**Product:** a floor-mounted, long-reach six-axis arc welding robot arm, supplied with wire feeder, shock sensor and torch. The control cabinet exists.

**Who needs it**
- Integrators who build welding cells for makers of trailers, farm machines and steel frames. Their seams lie beyond ordinary arms, and a travelling track costs too much.
- They compare quotations line by line, install the arm themselves and look after it for years.

**Performance**
- Reach: 2,006 mm from the first axis to the wrist centre
- Payload: 8 kg at the tool flange, with load moments of 17.6 N m on axes 4 and 5 and 7.8 N m on axis 6
- A further 20 kg of equipment on the upper arm, feeder included
- Speed: at least 180°/s on axes 1 to 3, 380°/s on axes 4 to 6
- Turns at least 150° to each side
- Repeatability: ±0.1 mm

**Limits**
- At most 280 kg with welding gear, for a 300 kg workshop hoist
- Base with its connectors within 420 mm wide and 600 mm long
- Six drives totalling 4,800 W, on 200 V three-phase
- Works among spatter, fume and grinding dust

**Safety and service**
- ISO 10218-1. Every axis holds when power fails; axis 1 has an end stop that holds at full speed, load and reach.
- Starts without re-zeroing after being unplugged
- A welder changes torch and torch cable in 15 minutes, without reteaching

**Must fit**
- Floor plate: 20 mm steel, four M16 threads on a 300 mm square
- Tools: ISO 9409-1-40-4-M6
- Cabinet cables: two size 10B rectangular plugs

**Volume and cost**
- 400 a year
- Works cost at most €18,000 complete, with tooling spread over five years

---

**Weight at two metres**

The reach settles the skeleton. I put the shoulder 185 mm ahead of axis 1, make the lower arm 760 mm, and set the forearm axis 150 mm above the elbow with 1,050 mm to the wrist. Stretched out, that is 185 + 760 + √(150² + 1,050²) = 2,006 mm.

The hard case is J2 with everything level. With my estimated weights, the lower arm is 33 kg at 0.32 m, the elbow 35 kg at 0.86 m, the forearm 16 kg at 1.36 m and the wrist 3.5 kg at 1.8 m. The payload is 8 kg at 2.03 m, and equipment beyond the feeder is 16 kg at 0.8 m. Together that is 98 kg m, or about 960 N m. An 1,800 W motor of 8.6 N m through 145:1 gives 1,000 N m after a fifth is lost. That leaves 4% on estimates, so the parts have to be weighed before I can call J2 strong enough.

So the lower arm can't be iron. Its casting weighs about 19 kg in aluminium A356. The same walls in iron add 31 kg and about 100 N m, which is past the motor's rating and uses up nearly all the weight allowance. The link castings from the lower arm outward are A356, hardened to T6. The turret turns close to axis 1, so it can be ductile iron; its stop lug gets struck, which rules out brittle grey iron. The base stands still and is grey iron.

For the elbow I consider a parallel linkage with the J3 motor down at the turret. It relieves J2, but it adds a link and two bearings and limits how far the arm folds. I put the J3 motor on the elbow axis. J3 carries about 270 N m with the forearm level, and 1,000 W through 105:1 gives 400 N m.

The lower arm stands on the right side only, with both motors reaching left through the housings. A forked arm would twist less but would enclose the motors and need second bearings. The price is that the load hangs about 170 mm to the side of the arm's middle. Under its cable channel the arm is therefore a closed box, with a 10 mm inner wall and a 9 mm web. Three 48 mm windows in the web hold the core.

Fifteen M10 screws at 70 mm radius join the arm to the J2 output. At the 2,700 N m peak each must hold 2.6 kN by friction, which takes 17 kN of clamp at a coefficient of 0.15. Hardened washers double the bearing area on the aluminium, from 106 to 219 mm².

J1 needs bearings more than torque. J2's peak plus 111 kg at 185 mm tilts it with about 2,900 N m, and the chosen reducer's bearings take 3,920. A 1,300 W motor through 3:1 spur gears and 36.75:1 gives 540 N m rated and 1,620 peak. At about 162 kg m² stretched out, that reaches 225°/s in about 0.4 s. A 1,500 W motor would take a third of a second, but would bring the six drives to 5,000 W, which is 200 W too much.

**Six joints and a bundle of leads**

A motor on the J1 axis would block the way up for the leads. It stands beside the axis instead and drives a hollow reducer, with a lined 46 mm passage through the middle. Under the deck the harness makes a turn inside a greased hose, so more than 1.1 m of it shares the 170° twist: under 155° a metre. The turn fits inside the base, which keeps the footprint small.

From the turret the leads pass the shoulder and elbow in 44 mm conduits, held about 4 mm off the covers. J4 is hollow too. Its 400 W motor sits in the open back of the elbow and drives by belt, 18 to 45 teeth, into a 30:1 strain wave unit. The sealed unit drags 1.6 N m at speed, so (1.27 × 2.5 − 1.6) × 30 leaves 47 N m at best; I rate it at 36. Two loose turns of lead in the forearm take its twist.

The J5 and J6 motors could sit at the elbow and drive through nested shafts. That fills the tube with shafts and bearings where the leads should run. In the fork the two motors weigh 2 kg and cost J3 only 16 N m, so they go there. Belts lead to strain wave units of 80:1 and 50:1, the J6 train turning its corner through mitre gears. They give 33 and 11 N m against loads of 17.6 and 7.8.

J5 can peak at 51 N m. Its six M4 output screws, tightened to 2.5 N m for the aluminium, hold about 32 by friction. Two 5 mm dowels in radial slots take the rest, and leave the centring on that side to the pilot.

The torch cable could run through a hollow wrist, safe from snagging. That needs larger wrist reducers and bearings, and each cable change means threading it through. With the cost limit and the 15-minute change in mind, I run it outside, from the feeder on the elbow to the torch. Dowels between bracket, adapter and sensor bring the torch point back after a change.

**What 400 a year allows**

Dies for castings this size don't pay at 400 sets, and welded housings would need many jigs. The housings are sand cast with drafted walls, cored rooms and generally 3 mm of stock on machined faces. Flat covers and the bent turret hood are laser-cut sheet; the domed elbow and fork covers are cast. One fork cover casting serves both sides, and the wrist's motor plates and pulleys are shared by J5 and J6.

The J1 gears could be carburised and ground. I have them hobbed from 42CrMo4 that is already hardened and tempered, so no quench moves the flanks and no grinding of teeth is paid for. I estimate 630 MPa on the flanks at peak against an endurance limit of 770.

I buy motors with brakes and absolute encoders, reducers, bearings, seals, belts, feeder, sensor and torch. Two lithium cells in the base keep the encoder counts while the cabinet is unplugged.

The J1 stop is a tapered S355 blade on the base. A full-speed overrun brings ½ × 162 × 3.93² = 1,250 J. A rigid stop would pass that into the castings, so the blade bends, by an estimated 33 mm at 50 to 60 kN, and is then renewed. Its two M10 screws open from above and nothing else comes off.

The turret is built with its reducer and J1 drive, lowered onto the base and screwed from below. The harness is laid under the deck before the bottom cover goes on. Lower arm, elbow, forearm and finished wrist follow; then the leads are pulled on through the arm and the other covers closed. Feeder and torch come last. Gauge pins and keys set the zeros. The J4 belt is led on through a window beside its motor, tightened by an eccentric, and plucked through the same window to measure its tension.

**Against the brief**

- Reach: met, 2,006 mm.
- Payload and upper-arm load: to be tested. By my estimated weights J2 holds 960 of its 1,000 N m at full stretch. This margin is thin and needs true weights and a heat test.
- Wrist moments: met, with 36, 33 and 11 N m available against 17.6, 17.6 and 7.8.
- Speed: met by gearing, at 225, 205 and 255°/s for 180, then 450, 430 and 630°/s for 380. J2's motor then turns 4,950 rpm of its 5,000.
- Turn: met, 170° each way for 150°.
- Repeatability: to be tested. The J1 gears' 0.08 mm of backlash at 75 mm radius, divided by 36.75, gives ±0.03 mm at full reach; the other joints add to it, and their lost motion has yet to be summed.
- Mass: 247 kg estimated, inside 280; to be weighed.
- Footprint: met, 364 by 537 mm over the sockets, within 420 by 600.
- Drive power: met, 4,800 W on 200 V three-phase, with 1,300, 1,800, 1,000, 400, 200 and 100 W on J1 to J6. J4 needs its 400 W to turn its sealed reducer.
- Floor plate, tool flange and cabinet plugs: met, with four M16 bolts on a 300 mm square, four M6 threads on a 40 mm circle in the face of a 50 mm spigot, and two size 10B sockets.
- Spatter and dust: to be tested. The outside torch cable stays exposed and needs a spatter-proof cover, which isn't in the model yet.
- ISO 10218-1: every motor has a brake, but the holding torques have to be confirmed: J2's needs 960 / 145 = 6.6 N m. The end stop and the assessment are still to be tested.
- Restart after unplugging: provided for by the cells, to be tested.
- Torch change: to be timed, and the torch point measured before and after, as the need for no reteaching is still open.
- Cost: not costed; castings and bought units must be priced against the €18,000, with tooling spread over 2,000 sets. Sand casting, shared pieces, unground gears and the outside torch cable serve it.

Other weak spots remain. Within the joint ranges the torch can reach the turret and fork, so I set limits in the controller. J3 folds right down only with the torch turned away from the turret, J5 reaches 230° only with the torch turned aside, and J6 turns right round only with the flange tilted away from the fork. No hard stop backs these limits, so the cabinet must be shown to keep them by safety-rated means, or stops added. The short cover screws rely on thread locker. The small screw bosses in the elbow's side box may be porous, which would weaken their threads; trial castings should be cut open there.

design.py (build123d, millimetres) builds the pieces and their assembly, and ends with product, the parts list, where each made piece names the folder of its shop programs. Its other words: bodies: what moves as one, the first standing still; joins: how the copies of a body hold; joints: a tree, each at 0 in the pose drawn; couples: gears, screws, belts and cables; cables: drawn only; order: each copy with the way it comes from, and how far; show: about six seconds of the product at work; stands: false if it is held, hung or bolted down; mounted: what a wall, door or bench holds; yearly: how many are made in a year; spec: the ratings, loads, sizes and flows of such a product; drives: what moves each axis; tools: tool points with their payload. Part 1 of 5:

FILE: design.py
"""Long-reach six-axis arc welding robot: 2,006 mm reach, 8 kg payload, with wire feeder, shock sensor and torch."""

import functools
import math
from bisect import bisect
from itertools import accumulate
from typing import NamedTuple

from build123d import *


class Side(NamedTuple):
    """A plane of a piece: the way it looks and its coordinate. Places on it are (x, y), (x, z) or (y, z)."""
    way: str
    at: float

    @property
    def sign(self):
        return 1 if self.way[0] == "+" else -1

    @property
    def normal(self):
        return Vector(*(self.sign * (axis == self.way[1]) for axis in "XYZ"))

    @property
    def back(self):
        return Side("+-"[self.sign > 0] + self.way[1], self.at)

    def up(self, height):
        return Side(self.way, self.at + self.sign * height)

    def spot(self, u=0, v=0, height=0):
        w = self.up(height).at
        return Vector({"X": (w, u, v), "Y": (u, w, v), "Z": (u, v, w)}[self.way[1]])

    def seat(self, u=0, v=0):
        return Location(Plane(self.spot(u, v), x_dir=(0, 1, 0) if self.way[1] == "X" else (1, 0, 0), z_dir=self.normal))


class Screws(NamedTuple):
    """A set of screws: the body that it is on, the side under the heads, the places, M size, length, the thickness that it clamps, and its standard."""
    body: str
    side: Side
    spots: list
    size: int
    length: int
    grip: float
    kind: str = "ISO4762"

    @property
    def foot(self):
        return self.side.up(-self.grip)


class Metric(NamedTuple):
    pitch: float
    clear: float
    head: float
    sink: float
    key: float


class Key(NamedTuple):
    """A DIN 6885 A key: its shaft, its width and height, its length, and the depths of its seat in the shaft and of its keyway in the hub."""
    shaft: float
    w: float
    long: float
    sunk: float
    way: float

    @property
    def top(self):
        return self.shaft / 2 - self.sunk + self.w


def polar(r, angle, centre=(0, 0)):
    return centre[0] + r * math.cos(math.radians(angle)), centre[1] + r * math.sin(math.radians(angle))


def ring(d, count, start=0, centre=(0, 0)):
    return [polar(d / 2, start + 360 * k / count, centre) for k in range(count)]


def grid(us, vs):
    return [(u, v) for u in us for v in vs]


def rect(u0, u1, v0, v1, r=0):
    return [(u0, v0, r), (u1, v0, r), (u1, v1, r), (u0, v1, r)]


def square(width, r=0, centre=(0, 0)):
    return rect(centre[0] - width / 2, centre[0] + width / 2, centre[1] - width / 2, centre[1] + width / 2, r)


def swung(corners, angle, centre=(0, 0)):
    """An outline turned about its origin, which then lies at centre."""
    return [(*polar(math.hypot(*c[:2]), math.degrees(math.atan2(c[1], c[0])) + angle, centre), *c[2:]) for c in corners]


def inset(corners, by):
    """The outline that runs so far inside this one."""
    hand = math.copysign(1, sum(a[0] * b[1] - a[1] * b[0] for a, b in zip(corners, [*corners[1:], corners[0]])))
    out = []
    for before, corner, after in zip([corners[-1], *corners], corners, [*corners[1:], corners[0]]):
        tip, radius = Vector(*corner[:2]), corner[2] if len(corner) > 2 else 0
        a, b = (tip - Vector(*before[:2])).normalized(), (Vector(*after[:2]) - tip).normalized()
        moved = tip + Vector(-a.Y - b.Y, a.X + b.X) * (hand * by / (1 + a.dot(b)))
        out.append((moved.X, moved.Y, radius and max(radius - by * math.copysign(1, hand * a.cross(b).Z), 1)))
    return out


def barrel(steps, bore=0):
    """The profile of a stepped round piece, from its (diameter, start, end) in rising order."""
    return [(bore / 2, steps[0][1]), *(p for d, a, b in steps for p in ((d / 2, a), (d / 2, b))), (bore / 2, steps[-1][2])]


# ---------------------------------------------------------------- sizes

METRIC = {3: Metric(0.5, 3.4, 5.5, 6.2, 2.5), 4: Metric(0.7, 4.5, 7, 8, 3), 5: Metric(0.8, 5.5, 8.5, 10, 4), 6: Metric(1, 6.6, 10, 11, 5),
          8: Metric(1.25, 9, 13, 15, 6), 10: Metric(1.5, 11, 16, 18, 8), 12: Metric(1.75, 13.5, 18, 22, 10), 16: Metric(2, 18, 24, 34, 14)}
STOCK, ALLOWANCE, DRAFT = 3, 6, 1.5  # on machined faces of castings; the most that is left at a gate; degrees
LEAD, PLAY, WIDE_PLAY = 0.5, 0.04, 0.14  # lead-in of seats; clearance of pilots, taken off the shaft, and of those over 120
TIGHT, SNUG, K5 = 0.02, 0.01, 0.005  # interference of large rings; of thin rings and dowels; of the smallest bearings on their shaft
H7, SLIP = 0.03, 0.02  # play of the large bearings in their housings; of the small ones, and of a dowel in the piece that comes off
POINT = math.tan(math.radians(20))  # the cone of a 140 degree drill
SHEET = 2

J2_X, J2_Z, ARM_LENGTH, J4_Z, J5_X, FLANGE_Z = 185, 525, 760, 150, 1050, -100
LEAN, RISE = 40, 34  # the lower arm back from upright; the forearm up from level; the flange hangs plumb
J2, J3, J4, J5 = (J2_X, J2_Z), (0, ARM_LENGTH), (0, J4_Z), (J5_X, 0)
ANCHOR_IN = 20  # the user's steel floor plate, on which the base lies and through which the anchor bolts are screwed
FLOOR = Pos(0, 0, ANCHOR_IN) * Rot(0, 0, -90)  # base and turret, with x ahead and y to the left
ARM = FLOOR * Pos(J2_X, 0, J2_Z) * Rot(0, -LEAN, 0)
ELBOW = ARM * Pos(0, 0, ARM_LENGTH) * Rot(0, LEAN - RISE, 0)
FOREARM = ELBOW * Pos(0, 0, J4_Z)
WRIST = FOREARM * Pos(J5_X, 0, 0) * Rot(0, RISE, 0)

# Servo motors, each with brake and absolute encoder: frame, spigot, hole circle, flange, shaft, its length, body length, and the encoder's cap within that
Motor = NamedTuple("Motor", [(n, float) for n in "frame spigot holes flange shaft out length cap".split()])
J1_MOTOR, J2_MOTOR, J3_MOTOR = (Motor(130, 110, 145, 12, 22, 55, length, 14) for length in (150, 166, 130))
J4_MOTOR, WRIST_MOTOR = Motor(60, 50, 70, 6, 14, 30, 135, 20), Motor(60, 50, 70, 6, 8, 24, 82, 0)
J5_MOTOR = WRIST_MOTOR._replace(length=98, cap=12)
MOTOR_LIP_SEAL, SPIGOT_HIGH = (J1_MOTOR.shaft, 35, 7), 4  # it keeps the gear grease from a large motor's brake and encoder
LARGE_KEY, J4_KEY, SMALL_KEY = Key(J1_MOTOR.shaft, 6, 36, 3.5, 2.8), Key(J4_MOTOR.shaft, 5, 20, 3, 2.3), Key(WRIST_MOTOR.shaft, 2, 14, 1.2, 1)
MOTOR_KEYS, KEY_BACK = {key.shaft: key for key in (LARGE_KEY, J4_KEY, SMALL_KEY)}, 5  # each motor's key ends so far short of its shaft

# Cycloidal reducers of shoulder and elbow: output, case, flange, hole circle, length, flange from and to (behind the output face)
Cycloid = NamedTuple("Cycloid", [(n, float) for n in "output case flange holes length near far".split()])
J2_GEAR, J3_GEAR = Cycloid(170, 186, 221, 204, 80, 30, 53), Cycloid(118, 130, 159, 145, 65, 25, 43)
OUTPUT_Y, HOUSING_Y = -115, -108  # both output faces; the rims of both housings
J2_MOTOR_Y, J3_MOTOR_Y = 10, 0
MOTOR_WALL = 13  # between motor and reducer
J2_GREASE, J3_GREASE = 46, 27  # how far the grease ways lie from the axes
J2_RING, J3_RING = 70, 46  # and the screws of their outputs
PLUG, DRAIN_PLUG, PLUG_PITCH, PLUG_LONG = 8, 10, 1, 8  # DIN 906: each gear case has one to fill it, and one across the gears to let the old grease out
GREASE_WAY = 7
CORD, SQUEEZED, GROOVE_W = 2, 1.55, 2.8  # O-rings, and the depth and width of their grooves
THIN_CORD, CORNER_SEAT = 1, 1.4  # the wrist's O-rings, and the chamfers that they lie in
DOWEL, DOWEL_LENGTH = 5, 10  # those of the J5 and J6 outputs carry the torque in radial slots, so that the pilot alone centres the link
DOWEL_FLOAT = 1  # a slot leaves its dowel so much room each way along it, and none across
FOAM, FOAM_SEAT = 2, 1.4  # the box's gaskets, and the depth of their recesses

# Each axis is zeroed by a gauge: a 5 mm pin through two reamed holes (J2, J3, J5), or a 6 mm key in two facing notches (J1, J4, J6)
ZERO_PIN, ZERO_KEY, NOTCH_DEEP = 5, 6, 3
J2_ZERO, J3_ZERO, J5_ZERO = (12, 131), (12, -96), (0, 41)  # from each axis, with the lower arm upright, the forearm level and the flange plumb

# Base
PLATE, PLATE_T, ANCHORS, ANCHOR_SEAT, DRUM_D, DRUM_H = 360, 29, 300, 27, 346, 160
UNDER_Z, DECK_Z, DECK_TOP, BACK_X, BACK_W = 50, 70, 77, -185, 236
RELIEF_W, RELIEF_H = 170, 3  # the base stands on its corners
CEILING_Z, OUTPUT_SINK = UNDER_Z + 4, 7  # the deck's underside round its boss; the J1 output screws' heads lie so deep in the boss
BOTTOM, BOTTOM_Z = square(336, 130), 5  # the bottom cover and its seat
LOCATING_EDGE, LOCATING_W, LOCATING_H = PLATE / 2 + 2, 220, 12  # milled: they butt on the floor plate's stops, so that the robot goes back as it stood
J1_DRAIN, J1_DRAIN_Z, J1_DRAIN_SEAL = (-12, 69), 62, 10  # the grease way through the J1 carrier; its way on through the deck; the O-ring between
DUCT, DUCT_MOUTH, DUCT_X = rect(-34, 34, 12, 59, 14), rect(-24, 24, 20, 54, 10), -212  # cable way from the connector box, which narrows there
# Under the deck the harness makes a turn inside a smooth, greased hose that hangs in clips. The leads slide in it, so that the 1.1 m between
# their ties takes J1's twist, at 155 degrees a metre
HOSE_D, HOSE_BEND, LOOP_R, LOOP_Z, LOOP_STEP = 40, 55, 129, 26, 42  # the last in degrees
LOOP_IN, LOOP_OUT = ((-math.sqrt((LOOP_R + r) ** 2 - r * r), r) for r in (HOSE_BEND, -HOSE_BEND))  # the centres of the bends into the turn and out of it
LOOP_ANGLES = range(120, -133, -LOOP_STEP)
CLIPS = [*((polar(LOOP_R, a), a) for a in LOOP_ANGLES[:5:2]), (polar(HOSE_BEND, 180, LOOP_OUT), 180)]  # each one's place, and the way across the hose
CLIP_W, CLIP_WALL, CLIP_FOOT, CLIP_MOUTH = 14, 2.5, 28, 32
BOX_X, BOX_STEP_X, BOX_W, BOX_Z, BOX_WALL = -322, -228, 240, (12, 138, 192), 6
BOX_PLATE_T, BOX_INSIDE_X, BOX_ROOF_T = 4, BOX_STEP_X - BOX_WALL, 12
WING_Y, SILL_X = 94, -224  # the box stands on two wings; between them a sill of the base reaches back to it and carries the J1 stop
HARNESS_Z, EARTH, EARTH_HOLE = 37, (52, 40), 25  # where the harness leaves the box; the earth screw in the base, and the box's hole round it
BOX_MOUTH, BOX_HATCH = rect(-110, 110, 22, BOX_Z[2] - BOX_ROOF_T, 12), rect(BOX_X + 19, BOX_STEP_X - 19, -90, 90, 10)
BOX_SIDE, BOX_SIDE_HOLES = Side("+Y", BOX_W / 2 + 2), [(-273, 172), (-291, 105)]
SOCKETS, SOCKET_HOLES, SOCKET_WINDOW = [(68, 75), (8, 75)], (32, 83), (35, 60)  # size 10B bulkhead housings
AUX_SOCKET = (-60, 75)
BOARD, BOARD_AT, BOARD_HOLES, STANDOFF = (120, 44, 1.6), (0, 155), grid((-55, 55), (-17, 17)), 10
CELLS = [(4, 9.5), (4, -9.5)]  # the plus poles of the two cells on it
# J1 stop: a tapered blade of tough steel, with its tongue let into the sill and its screws open from above. Its buffers take the drive's torque.
# At full speed and reach, 1,250 J, the blade bends over its whole length, by 33 mm at 50 to 60 kN, and is renewed; the turret's lug bears 175 MPa.
STOP_X, STOP_Z, STOP_W = (-222, -200), (64, 70, 102, 172, 197), (160, 56, 34, 16)  # rear, front; tongue, sill, foot, neck, top; foot, tongue, root, head
STOP_BUFFER, STOP_BUFFER_AT = (20, 10, 6, 6), (sum(STOP_X) / 2, 186)  # diameter, height, stud and its length
TONGUE_RELIEF = 0.5  # under the tongue, so that the block seats on the sill alone
STOP_LUG, STOP_LUG_W = (216, 173, 205), 30  # on the turret: its reach, underside and top

# J1 drive
J1_OUTPUT, J1_CASE, J1_FLANGE, J1_FLANGE_Z, J1_TOP = 160, 199, 250, (106, 128), 143
# The spur pair is finish-hobbed from steel that is already hardened and tempered, so that no quench moves its flanks. At the motor's peak they
# bear 630 MPa, and last for ever under 770. The shop grinds no teeth, so they aren't carburised
MODULE, PINION_TEETH, WHEEL_TEETH, BACKLASH = 2.5, 20, 60, 0.04  # off each gear's teeth: +-0.03 mm of play at full reach
J1_MOTOR_AT, J1_MOTOR_Z = (-MODULE * (PINION_TEETH + WHEEL_TEETH) / 2, 0), 205
WHEEL_Z, CENTRE_D, TUBE_D, TUBE_BORE = (152, 172), 80, 60, 52
TUBE_TOP, LINER_WALL = 199, 3
TUBE_TRACK_Z, SEAL_LEAD = (184, 186, 197), math.tan(math.radians(30))  # the tube's shoulder, and the ground track of its seal; the slope on which a lip rides up
TUBE_FOOT, TUBE_SEAL_Z = 70, 77  # the cable tube's foot, and the O-ring round it
J1_BEARING, J1_BEARING_Z, J1_SEAL, J1_SEAL_Z = (CENTRE_D, 100, 10), 178, (TUBE_D, 75, 8), 190

# Turret
WALL, RIM_R, BOWL_R, SHOULDER_R, SHOULDER_Y, TURRET_DECK_Z = 8, 197, 183, 137, 35, 203
HOOD_PLAN = [(-195, 0, 60), (-187, -62, 25), (-160, -92, 25), (46, -92, 14), (60, 0, 60), (46, 90, 20), (20, 126, 20), (-135, 126, 30), (-187, 62, 25)]
HOOD_Z, HOOD_STEP = (361, 406), (-55, -10)
BAY, BAY_Y = [(-182, 205, 12), (178, 205, 12), (178, 282, 14), (52, 345, 30), (-50, 345, 40), (-182, 314, 12)], -248
BAY_BOSSES = {"Bay cover screw": (14, 16), "Bay cover bolt": (20, 28)}  # behind the cover: diameter and length
UPRIGHT = [(208, -90, 176, -140, 168, 2.1), (250, -70, 195, -128, 163, 2.3), (292, -45, 214, -112, 149, 2.5), (334, -10, 234, -101, 130, 2.7),
           (376, 36, 255, -96, 106, 3), (418, 66, 277, -95, 72, 3.5), (460, 74, 298, -95, 31, 4), (502, 70, 311, -94, 22, 4)]  # z, x from, to, y from, to, fullness
EYES = [(-25, -270, 347), (-83, 152, 335)]
TURRET_CONDUIT, TURRET_CONDUIT_ANGLE = (92, 324), 63  # where the conduit leaves the bay, and its slope
HOLDER_BACK = 34  # its holder lies so far inside
DRAINS = [(-100, 100), (-140, 80), (-148, -72)]  # in its floor
GUARD_HOLES = ring(204, 4, 0, J2)[:3]  # for a cable guard; they go right through
J2_LEADS = (-16, 366)  # the hole for the J2 motor's leads
INDEX_HOLES = grid((J2_X - 14, J2_X + 14), (J2_Z + 145,))
TURRET_HOLES = [(Side("-Y", -101), grid((120,), (340, 364)), 15), (Side("+Y", 101), [(J2_X, 385)], 15), (Side("+X", J2_X + SHOULDER_R), [(-58, J2_Z)], 12)]  # M6, for fittings: depth last
FRONT_BUFFER, REAR_BUFFER = (-170, 240), (-155, -148)
FRONT_BUFFER_X, REAR_BUFFER_Z = 188, 319
CONDUIT_D, CONDUIT_GRIP, BUFFER = 44, 43, (40, 20, 8, 10)  # the conduit (corrugated polyurethane, which bends to R 55), and what its holders press it to
CONDUIT_CLEAR = 4  # they keep it so far off the covers and their cut edges
IN_CONDUIT = CONDUIT_CLEAR + CONDUIT_GRIP / 2  # from a cover to its axis

# Lower arm: the rim from the shoulder round the front to the elbow and back, as (outer x, z), (inner x, z), y of its crown
ARM_Y, ARM_FLOOR_Y, ARM_FACE_Y = -112, -130, -224
ARM_HUB_Y, ARM_HUB_WALL = -107, 12  # two faced rings stand out of its inner side, and are bored for the reducers' outputs
ARM_DOWEL, ARM_DOWELS = (8, 16), [polar(J2_RING, 90), polar(J3_RING, 0, J3)]  # one clocks each output
ARM_RIM = [*((polar(122, a), polar(90, a), y) for a, y in ((-180, -184), (-150, -172), (-120, -166), (-90, -165), (-60, -165), (-30, -167), (0, -174))),
           ((110, 54), (79, 43), -190), ((87, 102), (57, 92), -212), ((73, 152), (45, 149), -222), ((66, 215), (40, 215), -223), ((63, 300), (38, 300), -223),
           ((61, 400), (37, 400), -223), ((61, 500), (37, 500), -223), ((64, 575), (40, 577), -219), ((70, 635), (46, 640), -195), ((83, 695), (57, 702), -170),
           *((polar(98, a, J3), polar(68, a, J3), y) for a, y in ((0, -162), (36, -160), (72, -160), (108, -160), (144, -160), (180, -162))),
           ((-102, 700), (-73, 700), -167), ((-106, 640), (-78, 640), -192), ((-110, 575), (-82, 575), -220), ((-115, 480), (-87, 480), -223),
           ((-119, 380), (-90, 380), -223), ((-120, 280), (-91, 280), -223), ((-118, 190), (-90, 190), -223), ((-117, 120), (-89, 120), -220),
           ((-119, 58), (-89, 58), -203)]
ARM_LEAN, ARM_EDGE = 5, (8, 3, 6)  # the outer wall leans in so far; radii outside, inside and at the floor
ARM_COVER = [(-95, 140, 8), (44, 146, 8), (44, 586, 8), (24, 586, 12), (-24, 564, 90), (-72, 588, 12), (-91, 588, 8)]
# Under the cable channel the arm is a closed box, against twist: its outline, and its wall, room and web along y; the windows hold its core
ARM_CELL = [(-103, 160, 14), (52, 160, 14), (46, 300, 40), (46, 490, 20), (34, 512, 20), (34, 560, 14), (-96, 560, 14), (-105, 300, 40)]
ARM_CELL_Y, ARM_WEB_Y, ARM_WEB_X, ARM_WEB_Z = (-122, -159), -168, (-98, 54), (146, 574)
ARM_WINDOWS, ARM_WINDOW_D = grid((-20,), (190, 355, 520)), 48
ARM_FACE_HOLES, ARM_HUB_HOLE = [(27, 205), (-31, 549), (53, 537)], (17, -127)
ARM_CONDUIT_X, ARM_HOLDERS_Z = -24, (185, 545)
ARM_BUFFER, ARM_BUFFER_X = (-152, 545), 65
PADS, PAD, PAD_PLATE_T, PAD_T, PAD_PITCH = [(-20, 190), (15, 585)], 56, 3, 11, 26
RING_WASHER = (10.5, 20, 2)  # ISO 7089, hardened: the screws of both rings would sink into the aluminium without

# Elbow housing, about J3 with x along the forearm
ELBOW_R, BARREL_R, BARREL_X, BULKHEAD_X, ELBOW_WALL_Y = 106, 100, (140, 256), (170, 186), (-92, -80)
ELBOW_SIDE = [(-104, 10, 8), (-104, 88, 20), (10, 216, 12), (-8, 264, 8), (150, 294, 8), (215, 150, 8), (215, 53, 8), (150, 46, 45), (112, -8, 60),
              (88, -50, 8)]
SIDE_BOX, SIDE_BOX_Y = [(122, 57, 12), (250, 57, 12), (250, 298, 12), (141, 301, 12)], -183
SPOUT, SPOUT_ANGLE, SPOUT_LENGTH, SPOUT_SEAT = (190, 143), 217, 84, 12
SPOUT_Y, SPOUT_TILT = -180, 10  # it leans outward, so that the conduit rides over the lower arm's walls at both ends of J3's range
SPOUT_EDGE_X = 116  # its upper corner ends there, clear of the lower arm through the whole stroke of J3's buffer
ELBOW_LUG, ELBOW_PAD = (126, 79), (185, 133)  # the lug over J3, as radius and angle; the equipment pad
ELBOW_BUFFER, ELBOW_BUFFER_X = (-150, 230), 136.5  # behind the side box: it meets the lower arm's rear wall just past J3's upper end
ELBOW_GUSSET = [(140, -174), (158, -174, 4), (186, -90, 20), (186, -30), (140, -30)]  # it backs that buffer
J4_SLOPE, J4_CENTRES = 35, 54.5  # where the J4 motor lies from the axis; a 275 mm belt on 18 and 45 teeth
J4_MOTOR_AT, J4_PLATE_X, PLATE_GAUGE = polar(J4_CENTRES, J4_SLOPE, J4), 134, 4
# An eccentric pushes the J4 motor's plate along its slots. Through a window beside the motor the belt is led onto its pulley, and its upper span
# is plucked for the tension meter. These places are along that slope and across it
J4_PLATE_HEEL, CAM_R, CAM_THROW, CAM_TAIL = -47, 10, 2, 22
BELT_WINDOW = [(27, 20, 4), (57, 20, 4), (57, 48, 8), (42, 62, 8), (27, 62, 8)]
BELT_LID = [(25, 32, 3), (67, 32, 3), (73, 48, 6), (44, 76, 6), (25, 76, 3)]
J4_GEAR = dict(pilot=90, flange=142, thick=26, output=110, length=54, shaft=45, bore=36, bearing=(100, 11, 21), tail=-35, holes=ring(40.5, 6))
VENTS = [polar(82, a, J4) for a in (60, 110, 145)]  # from the J4 reducer's room to the open back
TRAY_TILT, TRAY_Z, TRAY_X, TRAY_Y, TRAY_T, HOOK_T = 11, 308, (-175, 165), (-96, 72), 4, 3
TRAY = ELBOW * Pos(0, 0, TRAY_Z) * Rot(0, -TRAY_TILT, 0)
TRAY_HOLES = [(x, -55) for x in (8, 50, 92)]
GLANDS, GLAND_X = [(30, 276), (-2, 276)], 252  # where the feeder's leads leave the housing
SPARE_PORT, SPARE_PORT_X = (-95, 278), 250  # M16, for the user's own lead
FEED_LINE = (-20, 116)  # y and z of the wire through the feeder

# Forearm and wrist, about the J4 axis
HUB_X, HUB_D, HUB_NECK, HUB_BORE = (240, 252, 300), 168, 146, 112
COLLAR_X, COLLAR_D, TUBE_OD, TUBE_ID, JOINT_X, JOINT_D, JOINT_PILOT = (258, 335, 353), 184, 136, 122, 620, 142, 96
FORK_H, FORK_Y, FORK_X, GAP_X, GAP_Y, CHEEK_Y, COVER_Y = 100, 50, 714, 929, 42.5, 27.5, 67
COLLAR_PAD_X, COLLAR_PAD_ANGLES, MARK_HOLES = 290, (-45, 45), (-9, 9)  # pads for fittings; the holes on each side of J4's zero marks
JOINT_DOWEL, FORK_WASHER = (59, 0), (6.4, 12, 1.6)  # the dowel clocks the fork on the tube; ISO 7089, hardened
J5_MOTOR_X, J6_MOTOR_X, MOTOR_PLATE_Y = J5_X - 272.5, J5_X - 177.5, 38  # belts of 665 and 475 mm
PLATE_SCREWS = [*grid((-44,), (-20, 20)), *grid((44,), (-9, 9))]  # from each motor's axis: the front pair lies between the belt's strands
BELT_PITCH, BELT_W, J4_BELT_W, BELT_T = 5, 9, 12, 1.8  # HTD 5M belts
GROOVE = dict(depth=2.16, root=1.6, tip=0.5, flank=6, mouth=4.5)  # an HTD 5M pulley's groove: radii at root and tip, and the flank's angle
WRIST_TEETH, J4_TEETH, PULLEY_Y, PULLEY_RIM, PULLEY_SPARE = 24, (18, 45), 50, 1.5, 0.5  # the teeth run so far past the belt
J4_BELT_X, J4_HUB, WRIST_HUB = 148.5, (28, 9.5), (22, 7.5)  # the motors' pulleys are keyed, and have two set screws in a hub of this diameter and length
J4_PULLEY_X = J4_BELT_X - PULLEY_SPARE  # the rear face of the J4 input pulley, which is screwed to the end of the reducer's hollow shaft
# The wrist's driven pulleys are keyed, and drawn against a shoulder by a screw and washer in a recess
PULLEY_END_Y, PULLEY_RECESS, SHAFT_END_Y, END_WASHER = PULLEY_Y + BELT_W + 2 * PULLEY_RIM, (14, 2.5), 59, (4.3, 12, 1)
WRIST_KEY, PULLEY_KEY_Y, MITRE_KEY_Z, SHOULDER_D = SMALL_KEY._replace(long=8), PULLEY_Y + 0.5, 11, 12  # where the keys begin
J5_GEAR = dict(output=50, face=21, case=66, flange=80, seat=40, bearing=(50, 28, 36), dowels=ring(42, 2), seal=29)
J6_GEAR = dict(neck=24, case=58, flange=73, seat=-72, output=44, face=-83, bearing=(44, -75, -67), dowels=ring(34, 2, 90))
HEAD_R, HEAD_Y, J6_HOUSING_D, J6_HOUSING_Z = 49, 25, 80, -82
CARTRIDGE_Y, CARTRIDGE_PILOT, SIDE_BEARING, SIDE_BEARING_Y = -23.5, 32, (50, 65, 7), -42
CROSS_BEARING, CROSS_BEARINGS_Y, CROSS_SEAL, MITRE_TEETH, MITRE_BACK = (8, 19, 6), (-21, -38), (SHOULDER_D, 22, 4), 20, 20
SLEEVE_Y = CROSS_BEARINGS_Y[1] - CROSS_BEARING[2]  # from there to the pulley, a hardened sleeve on the cross shaft carries the seal's lip
MITRE_SHIM = (8, 11, 1)  # each gear butts on one, chosen in steps of 0.05 to set the mesh
TOOL_D, TOOL_SPIGOT, TOOL_RECESS, TOOL_CIRCLE, TOOL_DOWEL = 84, 50, 25, 40, 6  # ISO 9409-1-40-4-M6
# At the ends of J5's range the flange dips between the fork's cheeks, whose inner edges are milled clear of it
FLANGE_WAY, FLANGE_WAY_DEEP = rect(J5_X - 90, J5_X - 50, -TOOL_D / 2 - 2, TOOL_D / 2 + 2, 6), 6
ADAPTER_D, ADAPTER_Z, BRACKET_W, BRACKET_T, BRACKET_X, BRACKET_Z = 66, (-112, -126), 18, 22, (-16, 92), -220
TORCH_X, TORCH_ANGLE = 146, 45
BRACKET_DOWEL, SENSOR_DOWELS = (7, 0), grid((0,), (-182, -206))  # they keep the tool point when the torch is changed

# The leads are tied at both ends of the lengths that twist, in J1 and J4
TIE_W, TIE_FOOT, TIE_HIGH, TIE_NECK, TIE_HOLES = 30, 33, 25, (10, 12, 21), grid((27,), (-8, 8))  # the bracket; its neck's width, from and to
MAIN_BUNDLE, WRIST_BUNDLE = (17, 17.5), (7, 7)  # half as thick and as wide
TIES = {  # body, the side that the bracket lies on, where the leads pass it, the way to the foot, the bundle, the screws' length
    "Box": ("base", Side("-X", BOX_INSIDE_X), (0, HARNESS_Z), 90, MAIN_BUNDLE, 10),
    "Turret": ("turret", Side("+Z", TURRET_DECK_Z), (0, 0), 90, MAIN_BUNDLE, 10),
    "Elbow": ("elbow", Side("-X", J4_PLATE_X - PLATE_GAUGE), J4, J4_SLOPE + 90, WRIST_BUNDLE, 6),
    "Fork": ("forearm", Side("-X", JOINT_X - 5), (0, 0), 0, WRIST_BUNDLE, 10)}

# Cap screws are class 12.9. All screws and set screws go in with medium thread locker.
# The aluminium links are hardened to T6; screws that bear on them or run in them are tightened to 1.2 (M3), 2.5 (M4), 5 (M5) and 10 N m (M6).
SCREWS = {
    "Anchor bolt": Screws("base", Side("+Z", ANCHOR_SEAT + 3), grid((-ANCHORS / 2, ANCHORS / 2), (-ANCHORS / 2, ANCHORS / 2)), 16, ANCHOR_SEAT + 3 + ANCHOR_IN,
                          ANCHOR_SEAT + 3),
    "J1 output screw": Screws("base", Side("-Z", UNDER_Z + OUTPUT_SINK), ring(124, 9), 12, 35, DECK_Z - UNDER_Z - OUTPUT_SINK),
    "Cable tube screw": Screws("base", Side("-Z", UNDER_Z - 5), ring(86, 4, 45), 5, 20, 5),
    "Clip screw": Screws("base", Side("-Z", UNDER_Z), [at for at, _ in CLIPS], 5, 12, CEILING_Z - UNDER_Z, "ISO7380"),
    "Bottom cover screw": Screws("base", Side("-Z", BOTTOM_Z - SHEET), ring(338, 8, 22.5), 4, 10, SHEET, "ISO7380"),
    "Stop block screw": Screws("base", Side("+Z", STOP_Z[2]), grid(STOP_BUFFER_AT[:1], (-69, 69)), 10, 50, STOP_Z[2] - STOP_Z[1]),
    "J1 drain plug": Screws("base", Side("+Y", DRUM_D / 2 - 1), [(J1_DRAIN[0], J1_DRAIN_Z)], DRAIN_PLUG, PLUG_LONG, 0, "DIN906"),
    "Earth bolt": Screws("base", BOX_SIDE.up(FORK_WASHER[2] - 3), [(-276, 39)], 6, 10, FORK_WASHER[2], "ISO4017"),  # for the cell's own earth lead
    "Box screw": Screws("base", Side("-X", BOX_INSIDE_X + 1), grid((-103, 103), (62, 124)), 6, 60, BACK_X - BOX_INSIDE_X - 1),
    "Earth screw": Screws("base", Side("-X", SILL_X - 1), [EARTH], 6, 10, 1),  # on bare metal
    "Connector plate screw": Screws("base", Side("-X", BOX_X - BOX_PLATE_T), grid((-110, 110), (22, 102, 182)), 5, 12, BOX_PLATE_T),
    "Box lid screw": Screws("base", Side("+Z", BOX_Z[2] + SHEET), grid((BOX_X + 7, BOX_STEP_X - 7), (-102, 0, 102)), 4, 8, SHEET),
    "Socket screw": Screws("base", Side("-X", BOX_X - BOX_PLATE_T - 5),
                           [(y + dy * SOCKET_HOLES[0] / 2, z + dz * SOCKET_HOLES[1] / 2) for y, z in SOCKETS for dy, dz in grid((-1, 1), (-1, 1))], 4, 10, 5),
    "Board screw": Screws("base", Side("+X", BOX_X - BOX_PLATE_T + STANDOFF + BOARD[2]), swung(BOARD_HOLES, 0, BOARD_AT), 3, 8, BOARD[2]),
    "J1 case screw": Screws("turret", Side("-Z", J1_FLANGE_Z[0]), [p for p in ring(233, 16, 11.25) if p[0] > -110], 10, 40, J1_FLANGE_Z[1] - J1_FLANGE_Z[0]),
    "Wheel screw": Screws("J1 centre gear", Side("+Z", WHEEL_Z[0] + 13), ring(100, 6), 5, 20, 13),
    "J1 motor screw": Screws("turret", Side("+Z", J1_MOTOR_Z + J1_MOTOR.flange), ring(J1_MOTOR.holes, 4, 45, J1_MOTOR_AT), 8, 25, J1_MOTOR.flange),
    "Hood rear screw": Screws("turret", Side("+Z", HOOD_Z[0] + SHEET), grid((-130, -72), (-85, 119)), 5, 12, SHEET),
    "Hood front screw": Screws("turret", Side("+Z", HOOD_Z[1] + SHEET), grid((10,), (-85, 119)), 5, 12, SHEET),
    "Bay cover screw": Screws("turret", Side("-Y", BAY_Y - SHEET), [(-169, 218), (-169, 303), (16, 332), (165, 273)], 5, 12, SHEET, "ISO7380"),
    "Bay cover bolt": Screws("turret", Side("-Y", BAY_Y - SHEET), [(0, 218), (162, 218)], 10, 20, SHEET),
    "Bay holder screw": Screws("turret", Side("-Y", BAY_Y - SHEET), swung([(-HOLDER_BACK, -29), (-HOLDER_BACK, 29)], TURRET_CONDUIT_ANGLE, TURRET_CONDUIT), 5,
                               12, SHEET, "ISO7380"),
    "J2 case screw": Screws("turret", Side("-Y", OUTPUT_Y + J2_GEAR.near), ring(J2_GEAR.holes, 16, 11.25, J2), 10, 35, J2_GEAR.far - J2_GEAR.near),
    "J2 motor screw": Screws("turret", Side("+Y", J2_MOTOR_Y + J2_MOTOR.flange), ring(J2_MOTOR.holes, 4, 45, J2), 8, 25, J2_MOTOR.flange),
    "J2 ring screw": Screws("lower arm", Side("-Y", ARM_FLOOR_Y - RING_WASHER[2]),
                            [polar(J2_RING, 30 + 120 * group + 20 * k) for group in range(3) for k in range(-2, 3)], 10, 30,
                            OUTPUT_Y - ARM_FLOOR_Y + RING_WASHER[2]),
    "J3 ring screw": Screws("lower arm", Side("-Y", ARM_FLOOR_Y - RING_WASHER[2]),
                            [polar(J3_RING, 60 + 120 * group + 30 * k, J3) for group in range(3) for k in range(-1, 2)], 10, 30,
                            OUTPUT_Y - ARM_FLOOR_Y + RING_WASHER[2]),
    "Arm cover screw": Screws("lower arm", Side("-Y", ARM_FACE_Y - SHEET), grid((-82, 33), (153, 379, 577)), 5, 12, SHEET, "ISO7380"),
    "Arm holder screw": Screws("lower arm", Side("-Y", ARM_FACE_Y - SHEET), grid((ARM_CONDUIT_X - 29, ARM_CONDUIT_X + 29), ARM_HOLDERS_Z), 5, 12, SHEET,
                               "ISO7380"),
    "Pad screw": Screws("lower arm", Side("+Y", ARM_Y + PAD_PLATE_T), [(x + dx, z) for x, z in PADS for dx in (-PAD_PITCH / 2, PAD_PITCH / 2)], 6, 12,
                        PAD_PLATE_T),
    "J1 grease plug": Screws("turret", Side("+Z", TURRET_DECK_Z), [(20, 68), (32, -62)], PLUG, PLUG_LONG, 0, "DIN906"),
    "J2 grease plug": Screws("turret", Side("+Y", J2_MOTOR_Y), ring(146, 4, 0, J2), PLUG, PLUG_LONG, 0, "DIN906"),  # one lies lowest on floor, wall or ceiling
    "J3 grease plug": Screws("elbow", Side("+Y", J3_MOTOR_Y + STOCK), [(0, -77)], PLUG, PLUG_LONG, 0, "DIN906"),
    "Arm grease plug": Screws("lower arm", Side("-Y", ARM_FLOOR_Y), [polar(J2_GREASE, -70), polar(J3_GREASE, -70, J3)], PLUG, PLUG_LONG, 0, "DIN906"),
    "J3 case screw": Screws("elbow", Side("-Y", OUTPUT_Y + J3_GEAR.near), ring(J3_GEAR.holes, 16, 11.25), 6, 30, J3_GEAR.far - J3_GEAR.near),
    "J3 motor screw": Screws("elbow", Side("+Y", J3_MOTOR_Y + J3_MOTOR.flange), ring(J3_MOTOR.holes, 4, 45), 8, 25, J3_MOTOR.flange),
    "Elbow cover screw": Screws("elbow", Side("-Y", SIDE_BOX_Y - 5), [(151, 290), (239, 287), (239, 180), (239, 68), (186, 68), (141, 170)], 5, 16, 5,
                                "ISO7380"),
    "J4 case screw": Screws("elbow", Side("+X", BULKHEAD_X[1] + J4_GEAR["thick"]), ring(130, 12, 20, J4), 5, 40, J4_GEAR["thick"]),
    "J4 plate screw": Screws("elbow", Side("-X", J4_PLATE_X - PLATE_GAUGE), swung([(-36, 44), (14, 62), (44, -46)], J4_SLOPE, J4), 5, 12, PLATE_GAUGE),
    "J4 cam screw": Screws("elbow", Side("-X", J4_PLATE_X - PLATE_GAUGE), swung([(J4_PLATE_HEEL - CAM_R, CAM_THROW)], J4_SLOPE, J4), 5, 12, PLATE_GAUGE),
    "J4 lid screw": Screws("elbow", Side("-X", BARREL_X[0] - SHEET), swung([(64, 45), (36, 69)], J4_SLOPE, J4), 4, 10, SHEET),
    "J4 pulley screw": Screws("J4 input", Side("-X", J4_PULLEY_X), J4_GEAR["holes"], 3, 8, BULKHEAD_X[1] + J4_GEAR["tail"] - J4_PULLEY_X),
    "J4 motor screw": Screws("elbow", Side("-X", J4_PLATE_X - PLATE_GAUGE - J4_MOTOR.flange), ring(J4_MOTOR.holes, 4, 45 + J4_SLOPE, J4_MOTOR_AT), 4, 10,
                             J4_MOTOR.flange),
    "Tray screw": Screws("elbow", Side("-Y", TRAY_Y[0]), swung(TRAY_HOLES, TRAY_TILT, (0, TRAY_Z)), 6, 16, TRAY_T),
    "Feeder screw": Screws("tray", Side("-Z", -TRAY_T), grid((-40, 125), (-38, 18)), 6, 16, TRAY_T),
    "Hook screw": Screws("tray", Side("-Z", -TRAY_T - HOOK_T), grid((-160, -110), (-12,)), 6, 16, HOOK_T + TRAY_T),
    "Hub screw": Screws("forearm", Side("+X", HUB_X[1]), ring(96, 8, 22.5), 5, 20, HUB_X[1] - HUB_X[0]),
    "Guide screw": Screws("forearm", Side("+X", HUB_X[1] + 3), ring(54, 3, 90), 4, 12, 3),
    "Collar screw": Screws("forearm", Side("+X", HUB_X[2] + 37), ring(157, 6), 6, 50, 37, "ISO10642"),  # countersunk heads
    "Fork screw": Screws("forearm", Side("+X", JOINT_X + 20 + FORK_WASHER[2]), ring(118, 8, 22.5), 6, 35, 20 + FORK_WASHER[2]),
    "J5 case screw": Screws("forearm", Side("+Y", J5_GEAR["seat"] + 6), ring(73, 8, 22.5, J5), 3, 12, 6),
    "J5 plate screw": Screws("forearm", Side("+Y", MOTOR_PLATE_Y + PLATE_GAUGE), swung(PLATE_SCREWS, 0, (J5_MOTOR_X, 0)), 4, 10, PLATE_GAUGE),
    "J6 plate screw": Screws("forearm", Side("-Y", -MOTOR_PLATE_Y - PLATE_GAUGE), swung(PLATE_SCREWS, 0, (J6_MOTOR_X, 0)), 4, 10, PLATE_GAUGE),
    **{f"{axis} pulley screw": Screws(body, Side(way, 0).up(y := PULLEY_END_Y - PULLEY_RECESS[1] + END_WASHER[2]), [at], 4, 10, y - SHAFT_END_Y, "ISO7380")
       for axis, body, way, at in (("J5", "J5 input", "+Y", J5), ("J6", "cross shaft", "-Y", (0, 0)))},
    "J5 motor screw": Screws("forearm", Side("-Y", MOTOR_PLATE_Y - WRIST_MOTOR.flange), ring(WRIST_MOTOR.holes, 4, 45, (J5_MOTOR_X, 0)), 4, 10,
                             WRIST_MOTOR.flange),
    "J6 motor screw": Screws("forearm", Side("+Y", -MOTOR_PLATE_Y + WRIST_MOTOR.flange), ring(WRIST_MOTOR.holes, 4, 45, (J6_MOTOR_X, 0)), 4, 10,
                             WRIST_MOTOR.flange),
    **{f"{hand} cover screw": Screws("forearm", Side(way, 0).up(FORK_Y + 4), [*grid((735, 834, 985), (-40, 40)), (J5_X + 44, 0)], 4, 10, 4)
       for hand, way in (("Left", "+Y"), ("Right", "-Y"))},
    "J5 output screw": Screws("wrist", Side("-Y", J5_GEAR["face"] - 5.5), ring(23, 6), 4, 12, 5.5),
    "Cartridge screw": Screws("wrist", Side("-Y", CARTRIDGE_Y - 13), ring(41, 6), 3, 20, 13),
    "J6 case screw": Screws("wrist", Side("-Z", J6_GEAR["seat"] - 6), ring(66, 8, 22.5), 3, 12, 6),
    "Wrist grease plug": Screws("wrist", Side("+X", HEAD_R - 1), [(0, 4 - MITRE_BACK)], PLUG, PLUG_LONG, 0, "DIN906"),  # it looks onto the mesh of the mitre gears
    "Wrist drain plug": Screws("wrist", Side("-X", 1 - HEAD_R), [(0, 0)], PLUG, PLUG_LONG, 0, "DIN906"),
    "Flange screw": Screws("flange", Side("-Z", J6_GEAR["face"] - 6), ring(17, 6), 3, 12, 6),
    "Adapter screw": Screws("flange", Side("-Z", ADAPTER_Z[1]), ring(TOOL_CIRCLE, 4, 45), 6, 35, FLANGE_Z - ADAPTER_Z[1]),
    "Bracket screw": Screws("flange", Side("-Z", ADAPTER_Z[1]), grid((-8, 22), (0,)), 6, 25, ADAPTER_Z[0] - ADAPTER_Z[1]),
    "Sensor screw": Screws("flange", Side("-X", BRACKET_X[1] - 14), grid((0,), (-170, -194)), 6, 25, 14),
    **{f"{name} tie screw": Screws(body, side.up(SHEET), swung(TIE_HOLES, angle, polar(bundle[0], angle, centre)), 4, length, SHEET)
       for name, (body, side, centre, angle, bundle, length) in TIES.items()},
}

# ---------------------------------------------------------------- features that the pieces are built with

CUTS = []  # the machined features of the piece being built, in their order


def rounded_corners(corners):
    """Each corner (u, v, radius) of a closed outline as the start, middle and end of its arc; a sharp one as a single point."""
    out = []
    for before, corner, after in zip([corners[-1], *corners], corners, [*corners[1:], corners[0]]):
        tip, radius = Vector(*corner[:2]), corner[2] if len(corner) > 2 else 0
        a, b = (Vector(*before[:2]) - tip).normalized(), (Vector(*after[:2]) - tip).normalized()
        half = math.acos(max(-1, min(1, a.dot(b)))) / 2
        points = [tip + a * (radius / math.tan(half)), tip + (a + b).normalized() * (radius / math.sin(half) - radius),
                  tip + b * (radius / math.tan(half))] if radius else [tip]
        out.append([(p.X, p.Y) for p in points])
    return out


def wire(corners, spot):
    arcs, edges = [[spot(*p) for p in arc] for arc in rounded_corners(corners)], []
    for arc, following in zip(arcs, [*arcs[1:], arcs[0]]):
        if len(arc) == 3:
            edges.append(Edge.make_three_point_arc(*arc))
        if (arc[-1] - following[0]).length > 1e-5:
            edges.append(Edge.make_line(arc[-1], following[0]))
    return Wire(edges)


def sketch(side, corners):
    return Face(wire(corners, side.spot))


def disc(side, d, centre=(0, 0)):
    return Face(Wire.make_circle(d / 2, Plane(side.spot(*centre), z_dir=side.normal)))


def prism(side, corners, height, draft=0, edge=0):
    """An outline drawn out from a side, with its draft and a rounded far edge."""
    if draft:
        solid = Solid.make_loft([wire(corners, side.spot), wire(inset(corners, height * math.tan(math.radians(draft))), side.up(height).spot)], ruled=True)
    else:
        solid = Solid.extrude(sketch(side, corners), side.normal * height)
    return solid.fillet(edge, solid.faces().sort_by(Axis((0, 0, 0), side.normal))[-1].edges()) if edge else solid


def pad(side, corners, height, draft=0, edge=0, mode=Mode.ADD):
    add(prism(side, corners, height, draft, edge), mode=mode)


def parted(corners, minus, plus, edge=0, mode=Mode.ADD):
    """A body of a casting that is parted at y = 0: it reaches so far to each side, with draft."""
    add([prism(Side(way, 0), corners, height, DRAFT, edge) for way, height in (("-Y", minus), ("+Y", plus))], mode=mode)


def spun(axis, profile, centre=(0, 0)):
    """A profile of (radius, place along the axis, corner radius) turned about X, Y or Z."""
    side = Side("+" + axis, 0)
    return Solid.revolve(Face(wire(profile, lambda r, h: side.spot(centre[0] - r, centre[1], h))), 360, Axis(side.spot(*centre), side.normal))


def revolved(axis, profile, centre=(0, 0), mode=Mode.ADD):
    add(spun(axis, profile, centre), mode=mode)


def plug_at(side, spots, profile):
    """Solids of one profile (radius, height over the side) at each spot."""
    one = spun("Z", profile)
    return [one.moved(side.seat(*s)) for s in spots]


def bosses(side, spots, d, height, draft=0, mode=Mode.ADD):
    add(plug_at(side, spots, [(0, 0), (d / 2, 0), (d / 2 - height * math.tan(math.radians(draft)), height), (0, height)]), mode=mode)


def machined(kind, side, cutters, **sizes):
    CUTS.append(dict(kind=kind, side=side, **sizes))
    add(cutters, mode=Mode.SUBTRACT)


def turned(profile, axis="Z"):
    CUTS.append(dict(kind="turn", profile=profile, axis=axis))
    revolved(axis, profile)


def blank(side, corners, thickness):
    CUTS.append(dict(kind="blank", side=side, corners=corners, thickness=thickness))
    extrude(sketch(side, corners), thickness, dir=side.normal)


def faced(side, stock=ALLOWANCE):
    """All that stands beyond the side is taken off."""
    machined("face", side, [prism(side, rect(-1200, 1200, -1200, 1200), stock + 20)], height=stock)


def pocket(side, corners, height):
    """A flat floor at the side, cleared so high above it."""
    machined("pocket", side, [prism(side, corners, height)], corners=corners, height=height)


def counterbored(side, spots, d, height):
    machined("round", side, plug_at(side, spots, [(0, 0), (d / 2, 0), (d / 2, height), (0, height)]), spots=spots, d=d, height=height)


def bored(side, d, depth, centre=(0, 0), lead=LEAD):
    """A seat that fits, sunk into the side, with its lead-in."""
    profile = [(0, -depth), (d / 2, -depth), (d / 2, -lead), (d / 2 + lead, 0), (0, 0)]
    machined("seat", side.up(-depth), plug_at(side, [centre], profile), spots=[centre], d=d, height=depth, lead=lead)


def eased(side, d, centre):
    """The lead-in at the other end of a seat."""
    machined("mouth", side, plug_at(side, [centre], [(0, -LEAD), (d / 2, -LEAD), (d / 2 + LEAD, 0), (0, 0)]), spots=[centre], d=d)

def drilled(side, spots, d, depth, above=0, ream=False):
    profile = [(0, -depth - d / 2 * POINT), (d / 2, -depth), (d / 2, above), (0, above)]
    machined("drill", side, plug_at(side, spots, profile), spots=spots, d=d, depth=depth, above=above, ream=ream)


def countersunk(name, above):
    """A set of countersunk screws that lie so deep in their holes."""
    s = SCREWS[name]
    r, clear = 1.125 * s.size, METRIC[s.size].clear / 2
    machined("countersink", s.side, plug_at(s.side, s.spots, [(0, clear - r), (clear, clear - r), (r, 0), (r, above), (0, above)]), spots=s.spots, d=2 * r,
             clear=2 * clear, above=above)


def tapped(side, spots, size, depth, through=False, fine=None, drill=None, roll=0):
    """drill: how deep the core hole runs on; roll: the holes are turned so far about X."""
    pitch = fine or METRIC[size].pitch
    depth += 2 * pitch * through
    core, drill = (size - pitch) / 2, drill or depth + 2 * pitch
    profile = [(0, -drill - core * POINT), (core, -drill), (core, -depth), (size / 2, -depth), (size / 2, 0), (0, 0)]
    machined("tap", side, [Rot(roll, 0, 0) * hole for hole in plug_at(side, spots, profile)], spots=spots, size=size, depth=depth, drill=drill, pitch=pitch,
             roll=roll)


def cleared(name, sink=0, wall=None, behind=False):
    """The clearance holes of a set of screws, with their counterbores."""
    s = SCREWS[name]
    if sink:
        counterbored(s.side, s.spots, METRIC[s.size].sink, sink)
    drilled(s.foot.back if behind else s.side, s.spots, METRIC[s.size].clear, (wall or s.grip) + 0.5)


def threaded(name, through=0):
    """The tapped holes of a set of screws."""
    s = SCREWS[name]
    tapped(s.foot, s.spots, s.size, through or s.length - s.grip + 2 * METRIC[s.size].pitch, bool(through))


def grease_ports(name, wall, side=None):
    """The holes of a set of grease plugs, tapped through a wall."""
    tapped(side or SCREWS[name].side, SCREWS[name].spots, PLUG, wall, through=True, fine=PLUG_PITCH)


def grease_way(name, length):
    """A long drilling from a curved face, tapped at its mouth for the plug."""
    s = SCREWS[name]
    tapped(s.side.up(2), s.spots, s.size, s.length + 4, fine=PLUG_PITCH, drill=length + 2)


def dowelled(side, spots, fit=-SNUG, d=DOWEL, length=DOWEL_LENGTH):
    drilled(side, spots, d + fit, length / 2 + 1, ream=True)


def slotted(side, spots, angle):
    """For dowels that only stop a piece turning: slots as wide as they are, which run at this angle."""
    deep, r = DOWEL_LENGTH / 2 + 0.5, DOWEL / 2
    floor, outline = side.up(-deep), rect(-r - DOWEL_FLOAT, r + DOWEL_FLOAT, -r, r, r - 0.001)
    for spot in spots:
        machined("keyseat", floor, [prism(floor, swung(outline, angle, spot), deep)], spots=ring(2 * DOWEL_FLOAT, 2, angle, spot), d=DOWEL, height=deep)


def keyway(key, length):
    """Broached through a hub that stands on z = 0; it lies on +x."""
    section = {"w": key.w, "to": key.shaft / 2 + key.way}
    machined("keyway", Side("+Z", 0), [prism(Side("+Z", 0), rect(0, section["to"], -key.w / 2, key.w / 2), length)], section=section, length=length)


def keyseat(key, start, end):
    """Milled into the +x side of a shaft that lies along y."""
    floor = Side("+X", key.shaft / 2 - key.sunk)
    machined("keyseat", floor, [prism(floor, rect(start, end, -key.w / 2, key.w / 2, key.w / 2 - 0.001), key.w)],
             spots=[(start + key.w / 2, 0), (end - key.w / 2, 0)], d=key.w, height=key.sunk)


def zero_notch(side, angle, start, end, centre=(0, 0), above=0):
    """A radial notch in a rim, for the gauge key."""
    pocket(side.up(-NOTCH_DEEP), swung(rect(start, end, -ZERO_KEY / 2, ZERO_KEY / 2, ZERO_KEY / 2 - 0.1), angle, centre), NOTCH_DEEP + above)


def section(x, y0, y1, z0, z1, n):
    """The outline across X at x: y0 to y1 wide at z = 0, z0 to z1 high. n: 2 an ellipse, 3 full, 6 nearly square. Both halves have draft."""
    y, half, edges = (y0 + y1) / 2, (y1 - y0) / 2, []
    for high in (z1, z0):
        lean, turns = 0.03 * abs(high), [k * math.pi / 400 for k in range(401)]
        rise = [abs(math.sin(t)) ** (2 / n) if 0 < k < 400 else 0 for k, t in enumerate(turns)]
        fine = [Vector(x, y + (half - lean * r) * math.copysign(abs(math.cos(t)) ** (2 / n), math.cos(t)), high * r) for t, r in zip(turns, rise)]
        run = [0, *accumulate((b - a).length for a, b in zip(fine, fine[1:]))]
        spots = [(bisect(run, s := run[-1] * k / 12) - 1, s) for k in range(1, 12)]
        points = [fine[0], *(fine[i] + (fine[i + 1] - fine[i]) * ((s - run[i]) / (run[i + 1] - run[i])) for i, s in spots), fine[-1]]
        ways = [Vector(0, -lean, way * high).normalized() * (run[-1] / 12) for way in (1, -1)]
        edges.append(Edge.make_spline(points, ways, parameters=list(range(13)), scale=False))
    return Wire(edges)


def flowing(rows, at, wall=0):
    """A smooth body through evenly spaced rows (x, y0, y1, z0, z1, n); with a wall, the room inside it."""
    def thick(k, i):
        a, b = rows[max(k - 1, 0)], rows[min(k + 1, len(rows) - 1)]
        return wall * math.hypot(1, (b[i] - a[i]) / (b[0] - a[0])) * (1 if i % 2 else -1)
    return Solid.make_loft([at * section(r[0], *(r[i] + thick(k, i) for i in range(1, 5)), r[5]) for k, r in enumerate(rows)])


# ---------------------------------------------------------------- base

LOCATING_ANGLES = (-90, 0, 90)


@functools.cache
def base_skin():
    foot = Side("+Z", -STOCK)
    with BuildPart() as skin:
        pad(foot, square(PLATE, 30), PLATE_T + STOCK, 2, 4)
        for angle in LOCATING_ANGLES:
            pad(foot, swung(rect(0, LOCATING_EDGE + STOCK, -LOCATING_W / 2, LOCATING_W / 2, 4), angle), LOCATING_H + STOCK, 2)
        r = DRUM_D / 2
        revolved("Z", [(0, 10), (r + 4, 10), (r + 4, PLATE_T - 2), (r + 1, PLATE_T + 3, 6), (r - 2, DRUM_H, 4), (0, DRUM_H)])
        pad(foot, rect(BACK_X - STOCK - 2, -100, -BACK_W / 2 - 2, BACK_W / 2 + 2, 10), BOX_Z[1] + STOCK, 1.1, 4)
        pad(foot, rect(SILL_X - STOCK - 1.5, -170, -STOP_W[0] / 2 - 1.5, STOP_W[0] / 2 + 1.5, 4), STOP_Z[1] + 2 * STOCK, 1.1)  # the sill
        revolved("Z", [(0, DECK_TOP), (r - 15, DECK_TOP, 10), (r - 12, DRUM_H + 5), (0, DRUM_H + 5)], mode=Mode.SUBTRACT)
    return skin.part


@functools.cache
def base_core():
    with BuildPart() as core:
        revolved("Z", [(0, -30), (156, -30), (160, -STOCK), (157, CEILING_Z, 10), (92, CEILING_Z, 6), (84, UNDER_Z - STOCK, 4),
                       (TUBE_FOOT / 2 - STOCK, UNDER_Z - STOCK, 2), (TUBE_FOOT / 2 - STOCK, DECK_Z + 7), (30, DECK_Z + 27), (0, DECK_Z + 27)])
        pad(Side("+X", DUCT_X), DUCT, -DUCT_X - LOOP_R)
        pad(Side("-X", DUCT_X + 1), DUCT_MOUTH, DUCT_X - SILL_X + 12)
        pad(Side("+Z", -STOCK), rect(SILL_X - 32, SILL_X - 2, -40, 40, 4), 62, 1.1)
    return core.part


def make_base():  # grey iron EN-GJL-250
    with BuildPart() as base:
        add(base_skin())
        add(base_core(), mode=Mode.SUBTRACT)
        faced(Side("-Z", 0))
        for angle in LOCATING_ANGLES:
            pocket(Side("-Z", LOCATING_H + 1), swung(rect(LOCATING_EDGE, LOCATING_EDGE + 24, -LOCATING_W / 2 - 12, LOCATING_W / 2 + 12, 11), angle), LOCATING_H + 1)
            pocket(Side("-Z", RELIEF_H), swung(rect(150, LOCATING_EDGE + 14, -RELIEF_W / 2, RELIEF_W / 2, 11), angle), RELIEF_H)
        pocket(Side("-Z", BOTTOM_Z), inset(BOTTOM, -1), BOTTOM_Z)
        threaded("Bottom cover screw")
        threaded("Clip screw")
        counterbored(Side("-Z", UNDER_Z), [(0, 0)], 190, STOCK + 1)
        drilled(Side("-Z", 0), SCREWS["Anchor bolt"].spots, METRIC[16].clear, PLATE_T + 1)
        bored(Side("-Z", UNDER_Z), TUBE_FOOT, DECK_Z - UNDER_Z + 9)
        cleared("J1 output screw", sink=OUTPUT_SINK, wall=21)
        threaded("Cable tube screw", through=DECK_TOP - UNDER_Z)
        counterbored(Side("+Z", DECK_Z + 4), [(0, 0)], J1_OUTPUT + 10, STOCK + 1)
        bored(Side("+Z", DECK_Z + 4), J1_OUTPUT, 4)
        drilled(Side("+Z", DECK_Z), [J1_DRAIN], GREASE_WAY, DECK_Z - J1_DRAIN_Z + 3)
        grease_way("J1 drain plug", SCREWS["J1 drain plug"].side.at - J1_DRAIN[1] - 1)
        counterbored(Side("+Z", ANCHOR_SEAT), SCREWS["Anchor bolt"].spots, METRIC[16].sink, 4)
        zero_notch(Side("+Z", DRUM_H), 0, DRUM_D / 2 - 18, DRUM_D / 2 + 4)
        tongue, sill, half = STOP_Z[0] - TONGUE_RELIEF, STOP_Z[1], STOP_W[0] / 2
        pocket(Side("-Z", sill + 1), rect(SILL_X - 25, SILL_X, -half - 20, half + 20, 12), sill + 1)  # the back, from below and from above
        for hand in (-1, 1):
            pocket(Side("-Z", sill + 1), rect(BACK_X - 25, BACK_X, hand * (half + STOCK), hand * 140, 10.5), sill + 1)
        pocket(Side("+Z", sill), rect(BACK_X - 25, BACK_X, -140, 140, 12), BOX_Z[1] + 2 - sill)
        pocket(Side("+Z", sill), rect(SILL_X - 14, BACK_X - 12, -half - 20, half + 20, 12), STOCK + 1)
        pocket(Side("+Z", tongue), rect(STOP_X[0] - 14, STOP_X[1] + 11, -STOP_W[1] / 2, STOP_W[1] / 2, 10.5), sill - tongue)
        threaded("Box screw")
        threaded("Earth screw")
        threaded("Stop block screw")
    return base.part


def box_outline(top, r=8):
    return rect(-BOX_W / 2, BOX_W / 2, BOX_Z[0], top, r)


BOX_PAD = rect(-77, 77, BOX_Z[0] + 1, 90, 9)  # for the gasket against the sill


@functools.cache
def box_skin():
    mouth = Side("+X", BOX_X - STOCK)
    with BuildPart() as skin:
        pad(mouth, inset(box_outline(BOX_Z[1]), -1.5), BACK_X - BOX_X + 2 * STOCK, 1.1)
        pad(mouth, rect(-BOX_W / 2 - 2.5, BOX_W / 2 + 2.5, BOX_Z[1] - 14, BOX_Z[2] + STOCK + 1, 6), BOX_STEP_X - BOX_X + STOCK, 1.1, 3)
        pad(Side("+X", BOX_STEP_X), rect(1 - WING_Y, WING_Y - 1, 0, BOX_Z[2]), BACK_X - BOX_STEP_X + 2 * STOCK, -1.2, mode=Mode.SUBTRACT)
        pad(Side("+X", BOX_STEP_X - 1), BOX_PAD, SILL_X - FOAM_SEAT + STOCK - BOX_STEP_X + 1, 3)
    return skin.part


@functools.cache
def box_core():
    mouth, rim = Side("+X", BOX_X - STOCK), STOCK + BOX_WALL
    with BuildPart() as core:
        pad(mouth.up(rim), inset(box_outline(BOX_Z[2] - BOX_ROOF_T + BOX_WALL - 1, 12), BOX_WALL - 1), BOX_INSIDE_X - BOX_X + STOCK - rim, 1.1, 4)
        pad(mouth, inset(BOX_MOUTH, 0.5), rim + 1)
        bosses(mouth, SCREWS["Connector plate screw"].spots, 17, 26, 2, Mode.SUBTRACT)
        bosses(BOX_SIDE.back, BOX_SIDE_HOLES + SCREWS["Earth bolt"].spots, 18, 18, 2, Mode.SUBTRACT)
        pad(mouth.back, inset(box_outline(BOX_Z[2], 12), 3), 30, 5)
    return core.part


BOX_WINDOW = rect(-22, 22, HARNESS_Z - 17, HARNESS_Z + 16, 10)  # for the harness
GASKETS = {  # the side that each is squeezed to, its outline, windows and holes
    "Lid": (Side("+Z", BOX_Z[2]), inset(BOX_HATCH, -7), [BOX_HATCH], []),
    "Plate": (Side("-X", BOX_X), inset(box_outline(BOX_Z[2], 9), 2), [rect(-103, 103, 22, BOX_Z[2] - BOX_ROOF_T, 10)],
              [(SCREWS["Connector plate screw"].spots, METRIC[5].clear)]),
    "Base": (Side("+X", SILL_X), rect(-74, 74, BOX_Z[0] + 2, STOP_Z[0] - 1, 9), [inset(BOX_WINDOW, 4)], [([EARTH], EARTH_HOLE)])}  # it closes round the harness


def make_connector_box():
    with BuildPart() as box:
        add(box_skin())
        add(box_core(), mode=Mode.SUBTRACT)
        faced(Side("+X", BACK_X))
        seat, inside = Side("+X", SILL_X - FOAM_SEAT), Side("+X", BOX_INSIDE_X - 1)
        pocket(seat, inset(BOX_PAD, -8), STOCK + 1)
        pocket(inside, BOX_WINDOW, seat.at - inside.at)
        counterbored(inside, [EARTH], EARTH_HOLE, seat.at - inside.at)
        tapped(seat, SCREWS["Box tie screw"].spots, 4, seat.at - BOX_INSIDE_X, through=True)
        faced(Side("-X", BOX_X))
        cleared("Box screw", sink=3, behind=True)
        threaded("Connector plate screw")
        faced(Side("+Z", BOX_Z[2]))
        pocket(Side("+Z", BOX_Z[2] - BOX_ROOF_T - 4), BOX_HATCH, BOX_ROOF_T + 4)
        threaded("Box lid screw")
        for side, outline, *_ in (GASKETS["Lid"], GASKETS["Plate"]):
            pocket(side.up(-FOAM_SEAT), outline, FOAM_SEAT)
        counterbored(SCREWS["Earth bolt"].foot, SCREWS["Earth bolt"].spots, 16, 3)
        threaded("Earth bolt")
        tapped(BOX_SIDE, BOX_SIDE_HOLES, 4, 9)
    return box.part


# ---------------------------------------------------------------- turret

ALONG_Z = Plane((0, 0, 0), x_dir=(0, 0, 1), z_dir=(0, 1, 0))
HOOD_SEAT = [(-215, HOOD_Z[0]), (HOOD_STEP[0], HOOD_Z[0], 2), (HOOD_STEP[1], HOOD_Z[1], 4), (63, HOOD_Z[1]), (46, HOOD_Z[1] + 40), (-215, HOOD_Z[1] + 10)]
BAY_PRINT = [*inset(BAY, 3)[:3], (EYES[0][0] + 30, 343, 8), (EYES[0][0] + 30, 294, 18), (EYES[0][0] - 30, 294, 18), (EYES[0][0] - 30, 340, 8), inset(BAY, 3)[5]]
